We make board connectors for server, switch and router builders. They need a backplane header with a guide, so that plug-in cards can be mated blind from the front of the rack.

1. Volume is 200,000 a year. It is a middle-priced product, and cost counts in every contact.
2. It carries 30 differential pairs, each with its own ground: 9 rows at 1.35 mm, 10 columns at 1.90 mm. Ratings are 100 ohm, 25 Gb/s, 0.75 A a contact and 30 V, with at least 0.25 mm between conductors.
3. Backplanes are 1.0 mm thick or more, with plated holes of 0.39 ±0.05 mm. No soldering. Presses give up to 25 N a contact.
4. The guide has an unplated 3.75 mm hole, 21.4 mm from the first column and 2.8 mm left of centre. Assemblers fit an M2 screw and washer from behind, at 0.3 N·m. A reversed header must not seat.
5. The existing receptacle needs a 14.2 mm channel and flat blades, 0.6 x 0.18 mm, standing 4.3 to 4.7 mm above its stop face. Its springs set any order of contact. Its socket takes a 3.6 mm guide reaching at most 25 mm above the stop face. Beyond the contacts it clears 6 mm above that face.
6. Cards arrive up to 1 mm off line. The guide's tip must stand at least 10 mm above the rest of the header. The body must centre the last 0.3 mm, at least 3 mm before the blades are reached.
7. Loads are 65 N of mating push and 30 N sideways at the guide's tip. Life is 200 matings.
8. Service is at -55 to +85 °C; plastics to V-0.
9. Board space is 18.5 x 28 mm.
10. Leave a place for our optional coding key, 2.8 mm right of centre, level with the guide: eight-sided, 4.6 mm across flats, 2.0 mm deep, with a 2.3 mm tab front to rear and a 2.0 mm stem.
11. We have moulding, presswork, wire forming, turning, milling, plating and automatic assembly, plus suppliers of castings, springs, cable, seals and fasteners.

# The design

Heights are from the backplane's face, and lengths from the first column.

**What the brief loads**

1. **Three load paths.** Seating is the largest load: 90 x 25 N = 2,250 N. It should go from the press tool through the contacts into their holes, not through plastic. Mating is 65 N / 90 = 0.7 N a contact, and can go through the housing. The 30 N sideways at the guide's tip has a long lever, so it must reach the board without using the tails.

**Holding 90 contacts without solder**

2. **Tail: a springing eye, not a solid pin.** Holes run from 0.34 to 0.44 mm. A solid tail that grips the largest needs about 0.45 mm, so it would cut 0.055 mm a side out of the smallest. The eye has two bowed legs and is 0.49 mm wide. It is 0.05 mm wider than the largest hole and 0.15 mm wider than the smallest. The legs are 0.145 mm each and meet at 0.29 mm, so they don't shut solid at 0.34 mm. The widest point is 0.5 mm down, the middle of the thinnest board. The opening ends 1.1 mm down, where the metal is 0.29 mm wide and 0.30 mm over its coined corners. Ended 0.1 mm higher, it would leave solid metal of 0.33 and 0.34 mm, with no clearance in the smallest hole. Coined edges spare the copper.

3. **One contact for signals and grounds.** The receptacle sets the order of contact, so longer ground blades would only add a second die. Columns run ground-signal-signal, and their neighbours signal-signal-ground. The contact is phosphor bronze strip; the receptacle's blade size fixes its thickness of 0.18 mm. The blade is 0.6 mm wide and 4.5 mm high. Its tip is coined to 0.06 mm over the last 0.4 mm, a wedge of about 8.5° a side, to lift the springs.

4. **Shoulders take the press tool.** They are 1.05 mm wide and flush with the floor. Their flats are 0.070 mm² after the root radii, so 25 N gives about 360 MPa. The legs are the weakest section: 2 x 0.145 x 0.18 less the coining is 0.047 mm², or about 530 MPa. Lower down they thin to 0.13 mm, but that part enters before the push has built up. Hard bronze yields near 550 MPa, and the legs also bend past yield as they close. Full-force seating therefore needs a test, and stronger strip if they buckle.

5. **Pressed into the floor, not moulded in.** Moulding in would mean holding 90 loose strips in the tool at every shot. Instead each contact drops into a slot. Two pairs of barbs bite 0.03 and 0.05 mm a side, the upper pair beyond the lower pair's track. The slot grips only the body's edges; its middle, 0.54 x 0.28 mm, lets the tinned eye pass untouched.

**A channel that centres and stands flat**

6. **Two walls, open at one end.** Only the guide fixes the position along the channel; an end wall high enough to centre there would strike the receptacle. The walls rise to 11.8 mm and the blades to 7.0 mm. Bevels on the wall tops take in about 0.4 mm a side. The straight channel starts near 11.1 mm, 4.1 mm before the blades. The walls are 1.2 mm thick at the floor and about 1.0 mm near the top, with 0.5° of draft.

7. **Narrow feet.** Four rails, 0.4 mm high, run between the groups of three rows and outside them. They offer about 1.8 x 19 = 34 mm², so 65 N gives 1.9 MPa. The outer foot of each wall is cut away over most of its length and stands on four ribs; left solid, it would be a lump 2.15 mm wide under a 1.2 mm wall.

8. **Material: PPS-GF40.** It is stiff, takes up little water and comes in V-0 grades. Liquid crystal polymer fills thin webs more easily, but its weld lines are weaker, and every slot leaves one beside the barbs. The price is harder filling: only 0.25 mm of plastic stands between neighbouring shoulder seats.

**A guide that loads the board, not the tails**

9. **Steel pin, not a moulded post.** The socket fixes 3.6 mm. A plastic post from the block's top at 7.8 mm would have a 16.9 mm lever: 30 x 16.9 / 4.58 mm³ = 111 MPa, and at 14 GPa it would bend about 0.4 mm. It would also pass its load to the tails. A stainless 304 pin bends far less and can stand on the board itself.

10. **Flange and screw.** A 5.4 mm flange rests on the board. The M2 screw pulls it down with about 0.3 N·m / (0.2 x 2 mm) = 750 N. On 10 mm² that is 74 MPa, and the side load's 741 N·mm adds or removes about as much at the edge. The flange just begins to unload at 30 N. The screw holds only the pin; the tails hold the housing.

11. **Point and spigot.** The cone, at 30° to the axis, narrows the pin by 1.37 mm a side, more than the 1 mm of card error. The spigot reaches 2.2 mm down and the tails 1.4 mm, so it enters 0.8 mm before they touch. A reversed header stands on its spigot. A groove 0.25 mm deep runs round the spigot under the flange. A plain 0.1 mm radius there would ride on the edge of the hole, which leaves only 0.075 mm a side. The groove leaves 4.4 mm² round the thread, so the screw's 750 N makes 170 MPa; 304 yields above 200 MPa.

12. **Block.** It carries the pin and the key pocket and stops 5.3 mm above the receptacle's stop face. Cores from below leave a 1.2 mm roof under the key pocket. Six small ribs at the foot of the bore grip the pin's knurl; the rest of the bore clears it.

**Making it at 200,000 a year**

- **Housing:** injection moulded in a two-plate tool, parted at the foot of the walls and gated in the rear face. All openings run up or down, so there are no slides.
- **Contact, 18 million a year:** progressive die, one thickness, with point and tail coined. The strip pitch is 2.7 mm, twice the row pitch, which leaves room for a carrier at the shoulders. Then nickel, gold on the blade and tin on the tail.
- **Guide pin:** cold headed from wire in one blow, with the knurl rolled, the point turned and the foot grooved, drilled and tapped. Turning it all from bar as wide as the flange would waste more than half the metal.
- **Cupped washer, only for boards under 2.4 mm:** turned from stainless bar, 6.0 mm across, with a 4.0 mm cup 1.4 mm deep, a 1.0 mm floor and a 2.2 mm hole. It is packed loose, as the assembler fits it from behind.
- **Bought parts:** none supplied. Screw and washer are the board assembler's, the cupped washer for thin boards apart.

**Putting it together**

1. Set the housing floor down.
2. Press in five contacts of a column from above, then the four between them.
3. Index 1.90 mm and repeat for ten columns.
4. Support the block's top and press the pin up from below, point first, until its flange seats.
5. Check blade tips and tails by camera, and pack in trays.

**Check against the brief**

- Volume: not shown. The processes suit it, but 200,000 x 20 = 4 million insertion strokes a year need cycle times and mould cavities worked out. Price: not costed.
- Contacts and grid: met, 90 at 1.35 x 1.90 mm.
- 100 ohm, 25 Gb/s: to be tested. There are no shields, only grounds between the pairs of a column; in every third row, signals face signals in the next column. Impedance and crosstalk with the receptacle have to be worked out before release.
- 0.75 A: to be tested.
- Conductor spacing and 30 V: met, 1.35 - 1.05 = 0.30 mm at the shoulders, where air breaks down only above 1,000 V.
- Hole range: the eye's legs suit every hole on size, and the solid metal below the opening has 0.34 - 0.30 = 0.04 mm of clearance in the smallest. Entry there, grip and 25 N seating: to be tested.
- Board thickness: met for the tails. Below 2.2 mm the spigot would hold a plain washer off the board; 0.2 mm is kept clear, so for boards under 2.4 mm the header comes with a cupped washer, 2.4 - 1.0 = 1.4 mm deep, which adds a turned part. With it the M2 fixing is met on size: on a 1.0 mm board the cup's floor stands 1.0 + 1.4 - 2.2 = 0.2 mm clear of the spigot. Its hold at 0.3 N·m: to be tested.
- Guide hole: met, 0.075 mm of play a side. The groove under the flange clears the hole's edge without a chamfer, as the brief names none. Reversed header: met.
- Receptacle: met, provided that its lower edges clear the 0.25 mm radii at the foot of the channel's walls. Channel 14.2 mm, blades 4.5 mm, guide tip 22.2 mm and block 5.3 mm above the stop face.
- Card error: met, 1.37 mm. Guide lead: met, 12.9 mm above the walls.
- Last centring: met across the channel, about 0.4 mm a side, finished 4.1 mm before the blades. Along the channel it is missed: the body doesn't centre there; only the guide does. An end wall would need 4.5 + 3 = 7.5 mm where the receptacle clears 6 mm, so the buyer is asked whether the guide is enough.
- Mating push: met, 1.9 MPa on the rails and about 11 MPa under the shoulders, where PPS-GF40 stands over 100 MPa.
- Side load: the pin's shank is met, 30 x 23.5 / 4.8 mm³ = 147 MPa against 200 MPa. Its groove isn't shown: the side load's share there, on top of the screw's 170 MPa, has to be worked out, and the groove made shallower if it yields. The joint to the board has no reserve against unloading, so it needs a wider flange and is to be tested.
- 200 matings and temperature range: to be tested.
- V-0: to be tested at the thin webs.
- Board space: met, 16.6 x 25.25 mm.
- Coding key: met, pocket left empty, 4.6 mm across flats and 2.0 mm deep, with a 2.3 mm slot and a 2.0 mm hole, 2.8 mm right of centre.

One weakness remains outside these targets: the plain walls don't stop a loose receptacle from being turned round. In the rack, the card rails do that.

**Next**

1. Get the buyer's answer on centring along the channel, which the model that follows doesn't have; this holds up release.
2. Draw the cupped washer, which the model that follows leaves out, and try it at 0.3 N·m; this holds up only boards under 2.4 mm.
3. Widen the pin's flange and its recess, and work out the stress in the pin's groove; this holds up release.
4. Work out impedance and crosstalk with the receptacle; this holds up release too.

design.py (build123d, millimetres) builds the pieces and their assembly, and ends with product, the parts list, where each made piece names the folder of its shop programs. Its other words: bodies: what moves as one, the first standing still; joins: how the copies of a body hold; order: each copy with the way it comes from, and how far; stands: false if it is held, hung or bolted down; mounted: what a wall, door or bench holds; part_of: the larger machine; carries: the load of its use; yearly: how many are made in a year; spec: the ratings, loads, sizes and flows of such a product; tools: tool points with their payload.

FILE: design.py
"""Vertical press-fit backplane header: 3 pairs x 10 columns, with guide pin."""
from math import cos, radians, sin, tan

from build123d import *


# Heights count from the seating plane (the backplane's top face), y from the first column.
# Board face, the family's own: plated holes of 0.39 +-0.05 on this grid, and an unplated hole of 3.75 for the guide pin
ROWS, COLUMNS = 9, 10
ROW_PITCH, COLUMN_PITCH = 1.35, 1.9
GROUP = 3  # rows that one pair and its ground take
TAIL = 1.4

# Housing
DRAFT = 0.5
WIDTH = 16.6
FRONT, REAR = -COLUMN_PITCH / 2, 24.3
PARTING = 2.1
STANDOFF, FLOOR = 0.4, 2.5
CHANNEL = 14.2  # mating face, the family's own: takes its nine-row receptacle
WALL_TOP, WALL_END = 11.8, (COLUMNS - 0.5) * COLUMN_PITCH
LEAD_W, LEAD_H, TOP_R = 0.5, 0.8, 0.2
STEP_Z, STEP = 5.2, 0.15  # the walls' open ends stand back above this height
CUT_BACK = 0.4  # their top corners are bevelled
BASE_W, WALL_R, FLOOR_R = 13.3, 0.9, 0.25
RAIL, OUTER_RAIL = 0.4, 0.5
RIBS, RIB_Y, RIB_PITCH = 4, 0.7, 2 * COLUMN_PITCH
RIB = 0.8
FOOT_Y = 15.4
BLOCK_W, BLOCK_Y, BLOCK_TOP = 11.8, 18.7, 7.8
SLOPE_Y, SLOPE_Z = 21.8, 2.7
GROOVE_END = 21.0  # the grooves beside the block run down to the floor
GUIDE_X, GUIDE_Y = 2.8, 21.4  # pin on the left, key pocket on the right
KEY_AF, KEY_DEPTH, KEY_GAP = 4.6, 2.0, 2.3  # pocket for a coding key; none is fitted
KEY_HOLE = 2.0  # for the key's stem
MARK_AT, MARK_R, MARK_DEPTH = (-5.0, 19.7), 0.5, 0.2  # orientation mark
CORE_W, CORE_L, CORE_ROOF, CORE_R = 4.0, 3.2, 1.2, 0.3  # coring under the key pocket
HEEL_X, HEEL_W = 6.85, 1.0  # coring under the grooves and slopes
HEELS = [(19.7, 2.0, 1.3), (22.5, 1.4, 3.2)]  # place, length and depth of each
BORE, BORE_LEAD = 3.8, 0.2  # clears the pin, which comes from below, and its knurl's crests
CRUSH_RIBS, CRUSH_W, CRUSH_D, CRUSH_TOP = 6, 0.3, 3.64, 3.0  # only these grip the knurl, down where the floor backs the bore
RECESS_W = 5.7  # takes the pin's flange, and is open to the rear
SLOT_W, SLOT_Z = 0.7, 1.1  # grips the barbs and the edges of the contact's body
PASS_W, PASS_L = 0.54, 0.28  # the middle of the slot, which the tinned eye passes untouched
SEAT_W = 1.1  # takes the shoulders, flush with the floor
MOUTH_L, MOUTH_H = 0.44, 0.2  # leads the contact into its slot
RELIEF_W, RELIEF_L = 0.9, 0.7  # air round the contact's neck

# Contact: grounds and signals stand equally high; which of them mates first is set by the receptacle's beams
STRIP = 0.18
POST_W, POST_H = 0.6, 4.5
POINT_W, POINT_T, POINT_H = 0.25, 0.06, 0.4  # tapered in outline and coined on both faces, to lift the receptacle's beams
SHOULDER_W, ROOT_R = 1.05, 0.03  # the seating tool bears here, with up to 25 N
BODY_W, BODY_Z = 0.66, 0.8
BARBS, BARB_PITCH = (0.76, 0.8), 0.45  # widths: the upper pair bites beyond the lower pair's track
BARB_RAMP, BARB_BACK = 0.3, 0.05  # slides in downward, resists a pull
NECK_W, TIP_R = 0.32, 0.08
EYE_Z, EYE_W, EYE_SLOPE = -0.5, 0.53, 0.2  # two even legs that close in the plated hole, and keep a gap in the smallest
LEG, BOW_R, EYE_END_R = 0.148, 1.0, 0.02
EYE_DROP = 0.12  # draws the opening's lower end down to where the metal is 0.29 wide, clear of the smallest hole
COIN = 0.05  # the tail's edges and tip are coined, so that they spare the hole's copper
BLEND, CORNER = 0.3, 0.1

# Guide pin: enters the funnelled socket of the receptacle
PIN_D, PIN_TOP = 3.6, 24.7
CONE, NOSE_R, PIN_R = 30, 0.5, 0.1
KNURL_D, KNURL_Z, KNURL_TOP, RAMP = 3.7, 1.5, 3.2, 0.3  # size as headed; rolling raises the crests to 3.78
FLANGE_D, FLANGE_H = 5.4, 1.2  # stops the pin in the housing, and stands on the backplane against side loads
SPIGOT_L, SPIGOT_LEAD = 2.2, 0.3  # finds its hole before the tails touch, and keeps a reversed header off the board
UNDERCUT = 0.25  # depth and height of the groove under the flange, which clears the edge of the hole
# ISO M2 for the board assembler's screw and washer, from behind; a backplane under 2.4 thick takes a cupped washer, packed loose
THREAD, PITCH, THREAD_L, DRILL_L = 2.0, 0.4, 3.2, 4.5
TAP_DRILL = THREAD - PITCH
DRILL_POINT = TAP_DRILL / 2 * tan(radians(31))
EDGE = 0.1

GRID = [((row - (ROWS - 1) / 2) * ROW_PITCH, column * COLUMN_PITCH) for column in range(COLUMNS) for row in range(ROWS)]
# Each column runs ground-signal-signal, its neighbours signal-signal-ground
GROUNDS = [GRID[column * ROWS + row] for column in range(COLUMNS) for row in range(column % 2 * (GROUP - 1), ROWS, GROUP)]
SIGNALS = [at for at in GRID if at not in GROUNDS]
ON_BASE = (Align.CENTER, Align.CENTER, Align.MIN)
FROM_FRONT = (Align.CENTER, Align.MIN)


def coring():
    """The pockets in the underside of the guide block."""
    with BuildPart() as cores:
        with BuildSketch():
            with Locations((GUIDE_X, GUIDE_Y)):
                Rectangle(CORE_W, CORE_L)
        extrude(amount=BLOCK_TOP - KEY_DEPTH - CORE_ROOF, taper=2 * DRAFT)
        for y, length, depth in HEELS:
            with BuildSketch():
                with Locations((-HEEL_X, y), (HEEL_X, y)):
                    Rectangle(HEEL_W, length)
            extrude(amount=depth, taper=2 * DRAFT)
        fillet(cores.edges().filter_by_position(Axis.Z, EDGE, BLOCK_TOP), CORE_R)
    return cores.part


def underside():
    """The room under floor and walls, between rails and ribs."""
    with BuildPart() as room:
        with BuildSketch(Plane.XZ.offset(-FOOT_Y)):
            Rectangle(2 * WIDTH, PARTING, align=FROM_FRONT)
            with Locations((0, PARTING - WALL_R)):
                RectangleRounded(WIDTH + EDGE, WALL_TOP, WALL_R, align=FROM_FRONT, mode=Mode.SUBTRACT)
            Rectangle(BASE_W, PARTING, align=FROM_FRONT, mode=Mode.SUBTRACT)
        extrude(amount=FOOT_Y - FRONT)
        with Locations([(0, RIB_Y + k * RIB_PITCH) for k in range(RIBS)]):
            Box(2 * WIDTH, RIB, PARTING, align=ON_BASE, mode=Mode.SUBTRACT)
        with BuildSketch():
            with Locations((0, FRONT)):
                Rectangle(BASE_W - 2 * OUTER_RAIL, WALL_END - FRONT, align=FROM_FRONT)
                with GridLocations(GROUP * ROW_PITCH, 0, ROWS // GROUP - 1, 1):
                    Rectangle(RAIL, WALL_END - FRONT, align=FROM_FRONT, mode=Mode.SUBTRACT)
        extrude(amount=STANDOFF)
    return room.part


def slot():
    """The way of one contact through the floor: mouth, seat for the shoulders, grip, and passage for the eye."""
    with BuildPart() as way:
        with BuildSketch(Plane.YZ):
            with Locations((0, FLOOR - MOUTH_H)):
                Polygon((-STRIP / 2, 0), (STRIP / 2, 0), (MOUTH_L / 2, MOUTH_H), (-MOUTH_L / 2, MOUTH_H), align=None)
        extrude(amount=SEAT_W / 2, both=True)
        for w, l, low in (SEAT_W, STRIP, PARTING), (SLOT_W, STRIP, SLOT_Z), (PASS_W, PASS_L, STANDOFF):
            with Locations((0, 0, low)):
                Box(w, l, FLOOR - low, align=ON_BASE)
    return way.part


def make_housing():
    lean = tan(radians(DRAFT))
    with BuildPart() as housing:
        # Body, drafted both ways from the parting line
        with BuildSketch(Plane.XY.offset(PARTING)) as plan:
            with Locations((0, FRONT)):
                Rectangle(WIDTH, REAR - FRONT, align=FROM_FRONT)
        extrude(amount=WALL_TOP - PARTING, taper=DRAFT)
        extrude(plan.sketch, amount=-PARTING, taper=DRAFT)
        # Step down to the guide block, and the step and cut corner of the walls' open ends
        with BuildSketch(Plane.YZ):
            Polygon((WALL_END, BLOCK_TOP), (REAR, BLOCK_TOP), (REAR, WALL_TOP), (WALL_END - (WALL_TOP - BLOCK_TOP) * lean, WALL_TOP), align=None)
            Polygon((FRONT, STEP_Z), (FRONT + STEP, STEP_Z), (FRONT + STEP + (WALL_TOP - CUT_BACK - STEP_Z) * lean, WALL_TOP - CUT_BACK),
                    (FRONT + STEP + CUT_BACK, WALL_TOP), (FRONT, WALL_TOP), align=None)
        extrude(amount=WIDTH, both=True, mode=Mode.SUBTRACT)
        # Channel, with a groove on each side of the block
        with BuildSketch(Plane.XY.offset(FLOOR)):
            with Locations((0, FRONT - 1)):
                Rectangle(CHANNEL, GROOVE_END - FRONT + 1, align=FROM_FRONT)
            with Locations((0, BLOCK_Y)):
                Rectangle(BLOCK_W, REAR - BLOCK_Y, align=FROM_FRONT, mode=Mode.SUBTRACT)
        extrude(amount=WALL_TOP - FLOOR, taper=-DRAFT, mode=Mode.SUBTRACT)
        fillet(housing.edges().filter_by_position(Axis.Z, FLOOR - EDGE, FLOOR + EDGE).group_by(SortBy.LENGTH)[-1], FLOOR_R)
        # Lead-in on the wall tops
        with BuildSketch(Plane.XZ.offset(-WALL_END)):
            with Locations((0, WALL_TOP - LEAD_H)):
                Polygon((-CHANNEL / 2, 0), (CHANNEL / 2, 0), (CHANNEL / 2 + LEAD_W, LEAD_H), (-CHANNEL / 2 - LEAD_W, LEAD_H), align=None)
        extrude(amount=WALL_END - FRONT, mode=Mode.SUBTRACT)
        fillet(housing.edges().group_by(Axis.Z)[-1].filter_by(Axis.Y), TOP_R)
        # Sloped rear corners
        with BuildPart(mode=Mode.SUBTRACT):
            with BuildSketch(Plane.YZ):
                Polygon((REAR, SLOPE_Z), (REAR, BLOCK_TOP), (SLOPE_Y, BLOCK_TOP), align=None)
            extrude(amount=WIDTH, both=True)
            with BuildSketch(Plane.XY.offset(FLOOR)):
                with Locations((0, BLOCK_Y)):
                    Rectangle(BLOCK_W, REAR, align=FROM_FRONT)
            extrude(amount=BLOCK_TOP, taper=DRAFT, mode=Mode.SUBTRACT)
        # Key pocket, open to front and rear
        with BuildSketch(Plane.XY.offset(BLOCK_TOP - KEY_DEPTH)):
            with Locations((GUIDE_X, GUIDE_Y)):
                RegularPolygon(KEY_AF / 2, 8, major_radius=False, rotation=22.5)
                Rectangle(KEY_GAP, 2 * (GUIDE_Y - WALL_END))
        extrude(amount=KEY_DEPTH, taper=-DRAFT, mode=Mode.SUBTRACT)
        with Locations((GUIDE_X, GUIDE_Y)):
            Cylinder(KEY_HOLE / 2, BLOCK_TOP, align=ON_BASE, mode=Mode.SUBTRACT)
        # Seat of the guide pin: recess, bore, crush ribs and their lead-in
        with BuildSketch():
            with Locations((-GUIDE_X, GUIDE_Y)):
                Circle(RECESS_W / 2)
                Rectangle(RECESS_W, RECESS_W, align=FROM_FRONT)
        extrude(amount=FLANGE_H, mode=Mode.SUBTRACT)
        with Locations((-GUIDE_X, GUIDE_Y, FLANGE_H)):
            Cylinder(BORE / 2, BLOCK_TOP, align=ON_BASE, mode=Mode.SUBTRACT)
            with PolarLocations(BORE / 2, CRUSH_RIBS):
                Box(CRUSH_W, CRUSH_W, CRUSH_TOP - FLANGE_H, align=ON_BASE)
            Cylinder(CRUSH_D / 2, BLOCK_TOP, align=ON_BASE, mode=Mode.SUBTRACT)
            Cone(CRUSH_D / 2 + BORE_LEAD, CRUSH_D / 2 - BORE_LEAD, 2 * BORE_LEAD, align=ON_BASE, mode=Mode.SUBTRACT)
        # Orientation mark
        with BuildSketch(Plane.XY.offset(BLOCK_TOP)):
            with Locations(MARK_AT):
                RegularPolygon(MARK_R, 3, rotation=-90)
        extrude(amount=-MARK_DEPTH, mode=Mode.SUBTRACT)
        add([underside(), coring()], mode=Mode.SUBTRACT)
        # Contact slots, each over a relief
        with Locations([(x, y, STANDOFF) for x, y in GRID]):
            Box(RELIEF_W, RELIEF_L, SLOT_Z - STANDOFF, align=ON_BASE, mode=Mode.SUBTRACT)
        way = slot()
        with Locations(GRID):
            add(way, mode=Mode.SUBTRACT)
    return housing.part


def contact_edge():
    """One edge of the contact from tail to post: half width, height, corner radius."""
    top = FLOOR + POST_H
    tail = [(EYE_W / 2 - (TAIL + EYE_Z) * EYE_SLOPE, -TAIL, TIP_R), (EYE_W / 2, EYE_Z, BOW_R),
            (NECK_W / 2, EYE_Z + (EYE_W - NECK_W) / 2 / EYE_SLOPE, BLEND), (NECK_W / 2, STANDOFF, BLEND), (BODY_W / 2, BODY_Z, 0)]
    barbs = [(w / 2, SLOT_Z + k * BARB_PITCH + z, 0) for k, width in enumerate(BARBS)
             for w, z in ((BODY_W, 0), (width, BARB_RAMP), (BODY_W, BARB_RAMP + BARB_BACK))]
    shoulder = [(BODY_W / 2, PARTING, 0), (SHOULDER_W / 2, PARTING, 0), (SHOULDER_W / 2, FLOOR, 0)]
    post = [(POST_W / 2, FLOOR, ROOT_R), (POST_W / 2, top - POINT_H, BLEND), (POINT_W / 2, top, CORNER)]
    return tail + barbs + shoulder + post


def eye_opening():
    """The lens between the legs: x, height, corner radius."""
    x = EYE_W / 2 - LEG
    low = EYE_Z - x / EYE_SLOPE - EYE_DROP
    return [(0, low, EYE_END_R), (x, EYE_Z, BOW_R), (0, EYE_Z + x / EYE_SLOPE, EYE_END_R), (-x, EYE_Z, BOW_R)]


def rounded(corners):
    """A closed line through these corners, each with its radius."""
    with BuildLine() as line:
        FilletPolyline([c[:2] for c in corners], radius=[c[2] for c in corners], close=True)
    return line.wire()


def contact_outline():
    """Both edges of the contact, as the die cuts them."""
    edge = contact_edge()
    return rounded(edge + [(-x, z, r) for x, z, r in reversed(edge)])


def make_contact():
    outline, opening = contact_outline(), rounded(eye_opening())
    with BuildPart() as contact:
        with BuildSketch(Plane.XZ):
            make_face(outline.edges())
            make_face(opening.edges(), mode=Mode.SUBTRACT)
        extrude(amount=STRIP / 2, both=True)
        # Coined: the edges of the tail, and both faces of the point
        rims = ShapeList(edge for face in contact.faces().filter_by(Axis.Y) for edge in face.outer_wire().edges())
        chamfer(rims.filter_by_position(Axis.Z, -TAIL - EDGE, BODY_Z), COIN)
        with BuildSketch(Plane.YZ):
            with Locations((0, FLOOR + POST_H)):
                Polygon((POINT_T / 2, 0), (STRIP / 2, -POINT_H), (STRIP / 2, 0), align=None)
            mirror(about=Plane.YZ)
        extrude(amount=POST_W, both=True, mode=Mode.SUBTRACT)
    return contact.part


def pin_outline():
    """The pin's outside as radius and height, from the middle of its foot to its tip."""
    nose = (NOSE_R * cos(radians(CONE)), PIN_TOP - NOSE_R * (1 - sin(radians(CONE))))
    cone_z = nose[1] - (PIN_D / 2 - nose[0]) / tan(radians(CONE))
    with BuildLine() as outline:
        FilletPolyline((0, -SPIGOT_L), (PIN_D / 2 - SPIGOT_LEAD, -SPIGOT_L), (PIN_D / 2, SPIGOT_LEAD - SPIGOT_L),
                       (PIN_D / 2, -UNDERCUT), (PIN_D / 2 - UNDERCUT, -UNDERCUT), (PIN_D / 2 - UNDERCUT, 0),
                       (FLANGE_D / 2, 0), (FLANGE_D / 2, FLANGE_H), (KNURL_D / 2, FLANGE_H), (KNURL_D / 2, KNURL_TOP),
                       (PIN_D / 2, KNURL_TOP + RAMP), (PIN_D / 2, cone_z), nose, radius=PIN_R)
        RadiusArc(nose, (0, PIN_TOP), -NOSE_R)
    return outline.wire()


def make_guide_pin():
    with BuildPart() as pin:
        with BuildSketch(Plane.XZ):
            with BuildLine():
                add(pin_outline())
                Line((0, PIN_TOP), (0, -SPIGOT_L))
            make_face()
        revolve(axis=Axis.Z)
        # Tapped hole, with its countersink and the drill's point
        with Locations(Plane.XY.offset(-SPIGOT_L).reverse()):
            CounterSinkHole(THREAD / 2, THREAD / 2 + EDGE, THREAD_L, counter_sink_angle=90)
            Hole(TAP_DRILL / 2, DRILL_L)
        with Locations((0, 0, DRILL_L - SPIGOT_L)):
            Cone(TAP_DRILL / 2, 0, DRILL_POINT, align=ON_BASE, mode=Mode.SUBTRACT)
    return pin.part


if __name__ == "__main__":
    housing, contact, guide_pin = make_housing(), make_contact(), make_guide_pin()
    assembly = Compound(children=[
        Location((0, 0, SPIGOT_L)) * housing,  # Housing-1
        *[Location((x, y, SPIGOT_L)) * contact for x, y in SIGNALS],  # Signal contact
        *[Location((x, y, SPIGOT_L)) * contact for x, y in GROUNDS],  # Ground contact
        Location((-GUIDE_X, GUIDE_Y, SPIGOT_L)) * guide_pin,  # Guide pin-1
    ])

NAMES = {at: f"{kind} contact-{k + 1}" for kind, places in (("Signal", SIGNALS), ("Ground", GROUNDS)) for k, at in enumerate(places)}
CONTACTS = [NAMES[at] for at in GRID]

product = {
    "name": "Press-fit backplane header with guide pin",
    "yearly": 200000,
    "part_of": "backplane",
    "pieces": {
        "Housing": {"folder": "housing", "material": "PPS-GF40", "finish": "black plastic"},
        # Signal and ground are one stamping. Gold is on the post only, the tail is tinned
        "Signal contact": {"folder": "contact", "material": "phosphor bronze", "finish": "gold"},
        "Ground contact": {"folder": "contact", "material": "phosphor bronze", "finish": "gold"},
        "Guide pin": {"folder": "guide_pin", "material": "stainless steel 304", "finish": "polished stainless steel"},
    },
    "bodies": {"header": ["Housing-1"]},
    "joins": [[copy, "Housing-1", "press"] for copy in [*CONTACTS, "Guide pin-1"]],
    "order": [
        {"put": ["Housing-1"]},
        # Each column goes in as two combs, at twice the pitch of the rows
        *[{"put": CONTACTS[k * ROWS + comb:(k + 1) * ROWS:2], "from": [0, 0, 1], "travel": 15} for k in range(COLUMNS) for comb in (0, 1)],
        {"put": ["Guide pin-1"], "from": [0, 0, -1], "travel": 30},  # point first, pushed on its flange until this seats
    ],
    "stands": False,
    # The pin is screwed to the backplane; the tails hold the housing down on it by their shoulders
    "mounted": ["Housing-1", "Guide pin-1"],
    "carries": [{"on": ["Housing-1"], "newtons": 65}],  # the mating push, which comes in through the posts
    "spec": {
        "size": [REAR - FRONT, WIDTH, SPIGOT_L + PIN_TOP],
        "grams": 5,
        "volts": 30,
        "amps": {"Signal contact-1": 0.75, "Ground contact-1": 0.75},
        "mates": [["Guide pin-1", "M2"]],
        # In service only the card is pulled; the header comes off in repair, with the pin's screw undone
        "swap": {"pull": [0, 0, 1], "grip": "Housing-1", "tools": True},
        "loads": [{"on": "Guide pin-1", "newtons": 30, "way": [1, 0, 0], "at": [-GUIDE_X, GUIDE_Y, SPIGOT_L + PIN_TOP]},
                  {"on": "Signal contact-1", "newtons": 0.7, "way": [0, 0, 1]}],
    },
}
